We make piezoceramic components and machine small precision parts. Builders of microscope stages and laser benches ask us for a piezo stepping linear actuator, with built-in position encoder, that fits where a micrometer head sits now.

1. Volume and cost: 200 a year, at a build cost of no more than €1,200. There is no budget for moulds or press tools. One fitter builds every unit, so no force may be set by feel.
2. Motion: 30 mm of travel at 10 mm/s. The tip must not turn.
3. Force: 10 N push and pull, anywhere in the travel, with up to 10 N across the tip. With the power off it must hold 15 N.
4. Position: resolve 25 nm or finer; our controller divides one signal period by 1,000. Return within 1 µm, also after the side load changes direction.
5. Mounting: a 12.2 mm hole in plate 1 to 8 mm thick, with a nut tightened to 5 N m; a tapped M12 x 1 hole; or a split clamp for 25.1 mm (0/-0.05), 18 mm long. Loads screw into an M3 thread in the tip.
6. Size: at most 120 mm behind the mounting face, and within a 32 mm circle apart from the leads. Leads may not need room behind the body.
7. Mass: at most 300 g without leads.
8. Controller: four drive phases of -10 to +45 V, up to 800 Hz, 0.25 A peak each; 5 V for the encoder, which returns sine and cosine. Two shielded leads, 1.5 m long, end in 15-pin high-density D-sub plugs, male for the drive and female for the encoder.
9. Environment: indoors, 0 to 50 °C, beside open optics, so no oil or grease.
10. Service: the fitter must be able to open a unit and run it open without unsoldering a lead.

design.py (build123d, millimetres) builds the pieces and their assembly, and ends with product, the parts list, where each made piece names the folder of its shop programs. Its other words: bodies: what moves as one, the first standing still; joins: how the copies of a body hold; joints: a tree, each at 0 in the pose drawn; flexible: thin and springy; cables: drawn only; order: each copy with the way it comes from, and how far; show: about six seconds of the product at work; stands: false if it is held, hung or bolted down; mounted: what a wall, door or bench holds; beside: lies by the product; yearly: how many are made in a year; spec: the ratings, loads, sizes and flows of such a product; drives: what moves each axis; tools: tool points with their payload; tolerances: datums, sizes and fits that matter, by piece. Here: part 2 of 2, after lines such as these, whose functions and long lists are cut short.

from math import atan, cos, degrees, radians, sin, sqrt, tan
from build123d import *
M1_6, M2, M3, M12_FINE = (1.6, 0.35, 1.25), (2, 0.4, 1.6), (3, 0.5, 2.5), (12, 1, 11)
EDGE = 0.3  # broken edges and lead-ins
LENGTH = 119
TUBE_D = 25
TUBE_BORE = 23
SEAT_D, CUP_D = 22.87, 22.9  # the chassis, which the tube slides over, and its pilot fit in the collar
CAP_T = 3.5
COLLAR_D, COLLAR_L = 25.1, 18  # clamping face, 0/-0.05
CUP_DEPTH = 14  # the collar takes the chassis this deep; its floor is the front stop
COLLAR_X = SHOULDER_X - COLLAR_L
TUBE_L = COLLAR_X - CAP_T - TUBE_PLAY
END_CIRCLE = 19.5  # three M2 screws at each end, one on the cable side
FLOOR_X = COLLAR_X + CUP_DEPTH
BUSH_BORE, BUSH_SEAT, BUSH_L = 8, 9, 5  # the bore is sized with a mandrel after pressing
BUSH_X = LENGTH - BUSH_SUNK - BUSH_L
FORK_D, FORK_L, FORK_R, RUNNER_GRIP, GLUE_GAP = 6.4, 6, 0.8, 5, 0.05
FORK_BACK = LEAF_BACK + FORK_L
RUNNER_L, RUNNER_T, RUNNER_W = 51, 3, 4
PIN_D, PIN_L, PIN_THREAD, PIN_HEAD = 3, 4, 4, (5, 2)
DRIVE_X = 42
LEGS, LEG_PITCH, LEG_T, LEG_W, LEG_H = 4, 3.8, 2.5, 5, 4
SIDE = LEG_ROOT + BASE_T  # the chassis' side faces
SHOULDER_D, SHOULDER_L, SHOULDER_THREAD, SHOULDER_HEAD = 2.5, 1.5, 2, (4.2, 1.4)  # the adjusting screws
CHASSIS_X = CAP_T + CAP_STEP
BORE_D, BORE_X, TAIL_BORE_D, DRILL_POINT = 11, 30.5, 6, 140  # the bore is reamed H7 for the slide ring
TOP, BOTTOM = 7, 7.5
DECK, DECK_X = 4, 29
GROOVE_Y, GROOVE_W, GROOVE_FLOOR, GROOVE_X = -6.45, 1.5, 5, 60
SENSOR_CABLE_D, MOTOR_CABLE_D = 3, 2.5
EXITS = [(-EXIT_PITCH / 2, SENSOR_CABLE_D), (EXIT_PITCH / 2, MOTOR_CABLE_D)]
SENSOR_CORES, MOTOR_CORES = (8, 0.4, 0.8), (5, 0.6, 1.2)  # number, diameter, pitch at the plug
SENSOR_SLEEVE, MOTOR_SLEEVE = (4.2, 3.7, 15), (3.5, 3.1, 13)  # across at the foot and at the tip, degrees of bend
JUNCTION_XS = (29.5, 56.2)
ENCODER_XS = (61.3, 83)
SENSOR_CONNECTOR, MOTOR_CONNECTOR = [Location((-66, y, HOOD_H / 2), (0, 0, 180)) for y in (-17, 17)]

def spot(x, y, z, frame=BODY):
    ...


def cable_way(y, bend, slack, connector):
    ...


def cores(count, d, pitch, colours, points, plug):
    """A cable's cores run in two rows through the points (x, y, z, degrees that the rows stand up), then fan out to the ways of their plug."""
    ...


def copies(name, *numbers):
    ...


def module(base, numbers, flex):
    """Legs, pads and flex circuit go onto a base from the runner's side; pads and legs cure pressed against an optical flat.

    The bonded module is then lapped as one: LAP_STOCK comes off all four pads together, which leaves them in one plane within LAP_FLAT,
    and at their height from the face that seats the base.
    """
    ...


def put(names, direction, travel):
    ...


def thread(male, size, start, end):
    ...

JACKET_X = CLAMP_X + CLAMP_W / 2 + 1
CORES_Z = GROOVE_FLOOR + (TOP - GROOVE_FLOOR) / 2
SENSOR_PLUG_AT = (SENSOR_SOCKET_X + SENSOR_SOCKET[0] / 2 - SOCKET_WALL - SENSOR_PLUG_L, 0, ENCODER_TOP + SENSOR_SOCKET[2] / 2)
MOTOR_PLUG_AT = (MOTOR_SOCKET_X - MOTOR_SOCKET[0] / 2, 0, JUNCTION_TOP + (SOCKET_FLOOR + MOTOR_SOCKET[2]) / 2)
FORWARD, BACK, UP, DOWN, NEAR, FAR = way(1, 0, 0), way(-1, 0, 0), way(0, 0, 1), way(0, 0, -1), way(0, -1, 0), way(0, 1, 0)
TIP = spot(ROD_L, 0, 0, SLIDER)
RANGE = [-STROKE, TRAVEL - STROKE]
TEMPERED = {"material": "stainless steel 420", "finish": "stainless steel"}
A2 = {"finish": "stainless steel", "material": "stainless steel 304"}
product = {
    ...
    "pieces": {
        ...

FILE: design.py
        "Guide bush": {"bought": "PTFE-lined wrapped plain bush 8 x 9 x 5, bronze-backed", "material": "PTFE-lined bronze", "finish": "bronze", "grams": 0.5},
        "Stop pin": {"bought": "hardened shoulder screw, shoulder 3 x 4, thread M2 x 4", **TEMPERED, "grams": 0.6,
                     "threads": [thread(True, M2, (0, 0, 0), (0, 0, -PIN_THREAD))]},
        "Adjusting screw": {"bought": "low-head shoulder screw, shoulder 2.5 x 1.5, thread M1.6 x 2", **A2, "grams": 0.2,
                            "threads": [thread(True, M1_6, (0, 0, 0), (0, 0, -SHOULDER_THREAD))]},
        **{name: {"bought": "ISO4762 M2x6", **A2} for name in ("Collar screw", "Cap screw")},
        "Clamp screw": {"bought": "ISO4762 M1.6x4", **A2},
        **{name: {"bought": "ISO4762 M1.6x3", **A2} for name in ("Base screw", "Blade screw", "Board screw")},
    },
    "bodies": {"housing": ["Chassis-1"], "rod": ["Push rod-1", "Coupling-1", "Carriage-1", "Slide ring-1", "Stop pin-1", "Runner-1", "Scale-1"]},
    "joins": [
        ["Guide bush-1", "Front collar-1", "press"], ["Slide ring-1", "Carriage-1", "snap"],
        # Retaining compound on the coupling's stud and shank
        ["Push rod-1", "Coupling-1", "glue"], ["Carriage-1", "Coupling-1", "glue"],
        ["Runner-1", "Coupling-1", "glue"], ["Scale-1", "Carriage-1", "glue"], ["Flexure blade-1", "Floating base-1", "glue"],
        *[[f"Piezo leg-{n}", "Fixed base-1" if n <= LEGS else "Floating base-1", "glue"] for n in range(1, 2 * LEGS + 1)],
        *[[f"Friction pad-{n}", f"Piezo leg-{n}", "glue"] for n in range(1, 2 * LEGS + 1)],
        *[[f"Flex circuit-{1 if n <= LEGS else 2}", f"Piezo leg-{n}", "solder"] for n in range(1, 2 * LEGS + 1)],
        *[[part, "Junction board-1", "solder"] for part in ("Motor socket-1", "Flex socket-1", "Flex socket-2")],
        *[[part, "Encoder board-1", "solder"] for part in ("Sensor socket-1", "Encoder sensor-1")],
        # The plugs hold by their contacts and a detent and pull out by hand, as do the flex tails
        ["Motor plug-1", "Motor socket-1", "press"], ["Sensor plug-1", "Sensor socket-1", "press"],
        # The sleeves are shrunk onto the cables; only the bead of their adhesive lining bonds to the fitting
        ["Sensor sleeve-1", "Cable fitting-1", "glue"], ["Motor sleeve-1", "Cable fitting-1", "glue"],
        ["Label-1", "Tube-1", "glue"],
        # A bead of elastic polyurethane adhesive fills the tube's end play, so that it doesn't rattle
        ["Tube-1", "Front collar-1", "glue"],
    ],
    # Held closer than the general tolerance: the lengths that set the tube's end play, the bush's seat,
    # and the faces that set the preload and the runner's line
    "tolerances": {
        "Chassis": {"datums": [[FLOOR_X, END_CIRCLE / 2, 0], [FLOOR_X - CUP_DEPTH / 2, SEAT_D / 2, 0], [DRIVE_X, 0, TOP]],
                    "features": [{"at": [CHASSIS_X, 0, -END_CIRCLE / 2], "place": 0.05},
                                 *[{"at": [DRIVE_X, side * SIDE, -BORE_D / 2], "place": 0.03} for side in (-1, 1)]]},
        "Front collar": {"features": [{"at": [0, COLLAR_D / 2 - EDGE, 0], "place": 0.03},
                                      {"at": [BUSH_X - COLLAR_X + BUSH_L / 2, BUSH_SEAT / 2, 0], "size": "H7"}]},
        "Rear cap": {"features": [{"at": [CAP_T, TUBE_D / 2 - EDGE, 0], "place": 0.03}]},
        "Tube": {"datums": [[0, TUBE_D / 2 - EDGE, 0], [TUBE_L / 2, TUBE_BORE / 2, 0]],
                 "features": [{"at": [TUBE_L, TUBE_D / 2 - EDGE, 0], "place": 0.05}]},
        "Coupling": {"features": [{"at": [RUNNER_GRIP / 2 - FORK_BACK, -RUNNER_T / 2, 0], "place": 0.03}]},
    },
    "joints": [{"name": "stroke", "type": "slide", "on": "housing", "moves": "rod", "at": spot(LENGTH, 0, 0), "axis": FORWARD, "range": RANGE}],
    # 12.5 um a step at 800 Hz gives 10 mm/s. The peak is the rated hold.
    "drives": [{"joint": "stroke", "by": ["Piezo leg-1", "Runner-1"], "rated": 10, "peak": 15, "speed": 10, "brake": True}],
    "tools": [{"on": "Push rod-1", "at": TIP, "payload_kg": 1}],
    # Rails, both from the separate controller, which also holds the amplifiers and the stop:
    #   four phases of -10 to +45 V, 0.25 A peak each, and their return: motor D-sub plug, motor cable, motor plug,
    #     junction board, flex circuits, eight legs. When the controller cuts them the legs clamp, so the brake has no wire.
    #   5 V, 30 mA: sensor D-sub plug, sensor cable, sensor plug, encoder board. Sine, cosine and reference go back as three twisted pairs.
    # Both shields are earthed to the chassis under the cable clamp. No wire moves with the rod.
    # The cables are 1.5 m long and drawn short
    "cables": [
        {"d": SENSOR_CABLE_D, "finish": "#d9d9dc plastic", "through": cable_way(EXITS[0][0], SENSOR_SLEEVE[2], [
            ((-3, -16, 41), (-9, 1, 4)), ((-13, -13.5, 41.5), (-9, 5, -3)), ((-32.5, -8.5, 35.5), (-9, 1.5, -3.5))], SENSOR_CONNECTOR)},
        {"d": MOTOR_CABLE_D, "finish": "#d9d9dc plastic", "through": cable_way(EXITS[1][0], MOTOR_SLEEVE[2], [
            ((1.5, -10.5, 39.5), (-9, -5.5, 4.5)), ((-13.5, -9.5, 40), (-9, 7, -4.5)), ((-27.5, -0.5, 34), (-9, 5, -4.5))], MOTOR_CONNECTOR)},
        *cores(*SENSOR_CORES, ("red", "green", "yellow", "grey", "white", "brown", "orange", "blue"),
               [(JACKET_X, EXITS[0][0], DECK, 0), (DECK_X - 1, GROOVE_Y, CORES_Z, 90), (JUNCTION_XS[1] - 3, GROOVE_Y, CORES_Z, 90),
                (GROOVE_X - 1, GROOVE_Y + 0.2, CORES_Z + 2.3, 45), (ENCODER_XS[0] + 4, GROOVE_Y / 2, SENSOR_PLUG_AT[2] + 0.4, 0)], SENSOR_PLUG_AT),
        *cores(*MOTOR_CORES, ("red", "yellow", "black", "green", "blue"), [(JACKET_X, EXITS[1][0], DECK, 0)], MOTOR_PLUG_AT),
    ],
    "order": [
        put("Chassis-1", UP, 30),
        {"group": "runner", "steps": [{"put": ["Coupling-1"]}, put("Runner-1", UP, 10)]},
        {"group": "moving link", "steps": [{"put": ["Carriage-1"]}, put("Slide ring-1", DOWN, 15), put("@runner", FORWARD, 75),
                                           put("Stop pin-1", NEAR, 15), put("Push rod-1", FORWARD, 10), put("Scale-1", UP, 10)]},
        put("@moving link", FORWARD, 90),
        {"group": "junction", "steps": [{"put": ["Junction board-1"]}, put(["Motor socket-1", "Flex socket-1", "Flex socket-2"], UP, 10)]},
        put("@junction", UP, 15),
        put(copies("Board screw", 1, 2), UP, 15),
        # Each module is bonded, then lapped as one
        {"group": "fixed module", "steps": module("Fixed base-1", range(1, LEGS + 1), 1)},
        put("@fixed module", NEAR, 20),
        put(copies("Base screw", 1, 2), NEAR, 15),
        {"group": "floating module", "steps": module("Floating base-1", range(LEGS + 1, 2 * LEGS + 1), 2) + [put("Flexure blade-1", FAR, 10)]},
        put("@floating module", FAR, 20),
        put(copies("Blade screw", 1, 2), FAR, 15),
        put("Preload spring-1", FAR, 15),
        put(copies("Adjusting screw", 1, 2), FAR, 15),
        put("Encoder shim-1", UP, 15),
        {"group": "encoder head", "steps": [{"put": ["Encoder board-1"]}, put("Encoder sensor-1", DOWN, 10), put("Sensor socket-1", UP, 10)]},
        put("@encoder head", UP, 15),
        # The harness is finished and tested on the bench: two leads with a plug at each end, in the fitting's slots. It is laid in from above
        {"group": "cable exit", "steps": [{"put": ["Cable fitting-1"]}, put(["Sensor sleeve-1", "Motor sleeve-1"], FORWARD, 15)]},
        put(["Sensor D-sub plug-1", "Motor D-sub plug-1"], [0, 0, 1], 20),
        put("@cable exit", UP, 15),
        put("Motor plug-1", UP, 15),
        {"put": ["Sensor plug-1"], "path": [[3 * v for v in BACK], [15 * v for v in UP]]},
        put("Cable clamp-1", UP, 15),
        put(copies("Clamp screw", 1, 2), UP, 15),
        # With the collar slipped on for the purpose, the open unit is run in, and the encoder head is turned in the play
        # of its holes for the largest sine and cosine; then its screws are tightened
        put(copies("Board screw", 3, 4), UP, 15),
        put("Rear cap-1", BACK, 15),
        put(copies("Cap screw", 1, 2, 3), BACK, 15),
        put("Tube-1", FORWARD, 140),  # with the collar off it slides away over the rod again, and the leads stay where they are
        {"group": "nose", "steps": [{"put": ["Front collar-1"]}, put("Guide bush-1", FORWARD, 10)]},
        put("@nose", FORWARD, 60),
        put(copies("Collar screw", 1, 2, 3), FORWARD, 40),
        put("Mounting nut-1", FORWARD, 40),
        put("Label-1", UP, 15),
    ],
    "show": [{"move": {"stroke": RANGE[0]}, "seconds": 1.9, "steady": True}, {"move": {"stroke": RANGE[1]}, "seconds": 3, "steady": True},
             *[{"move": {"stroke": at}, "seconds": 0.5} for at in (7, 3.5, 0)]],
    "beside": ["Sensor D-sub plug-1", "Motor D-sub plug-1"],  # soldered to their cables, whose jackets their hoods clamp
    "stands": False,
    "mounted": ["Front collar-1"],
    "spec": {
        "grams": 255,
        "volts": 45,
        "mates": [["Front collar-1", "M12x1"], ["Push rod-1", "M3"]],
        "loads": [{"on": "Push rod-1", "newtons": 10, "way": [0, 0, -1], "at": TIP}, {"joint": "stroke", "newtons": 15}],
    },
}
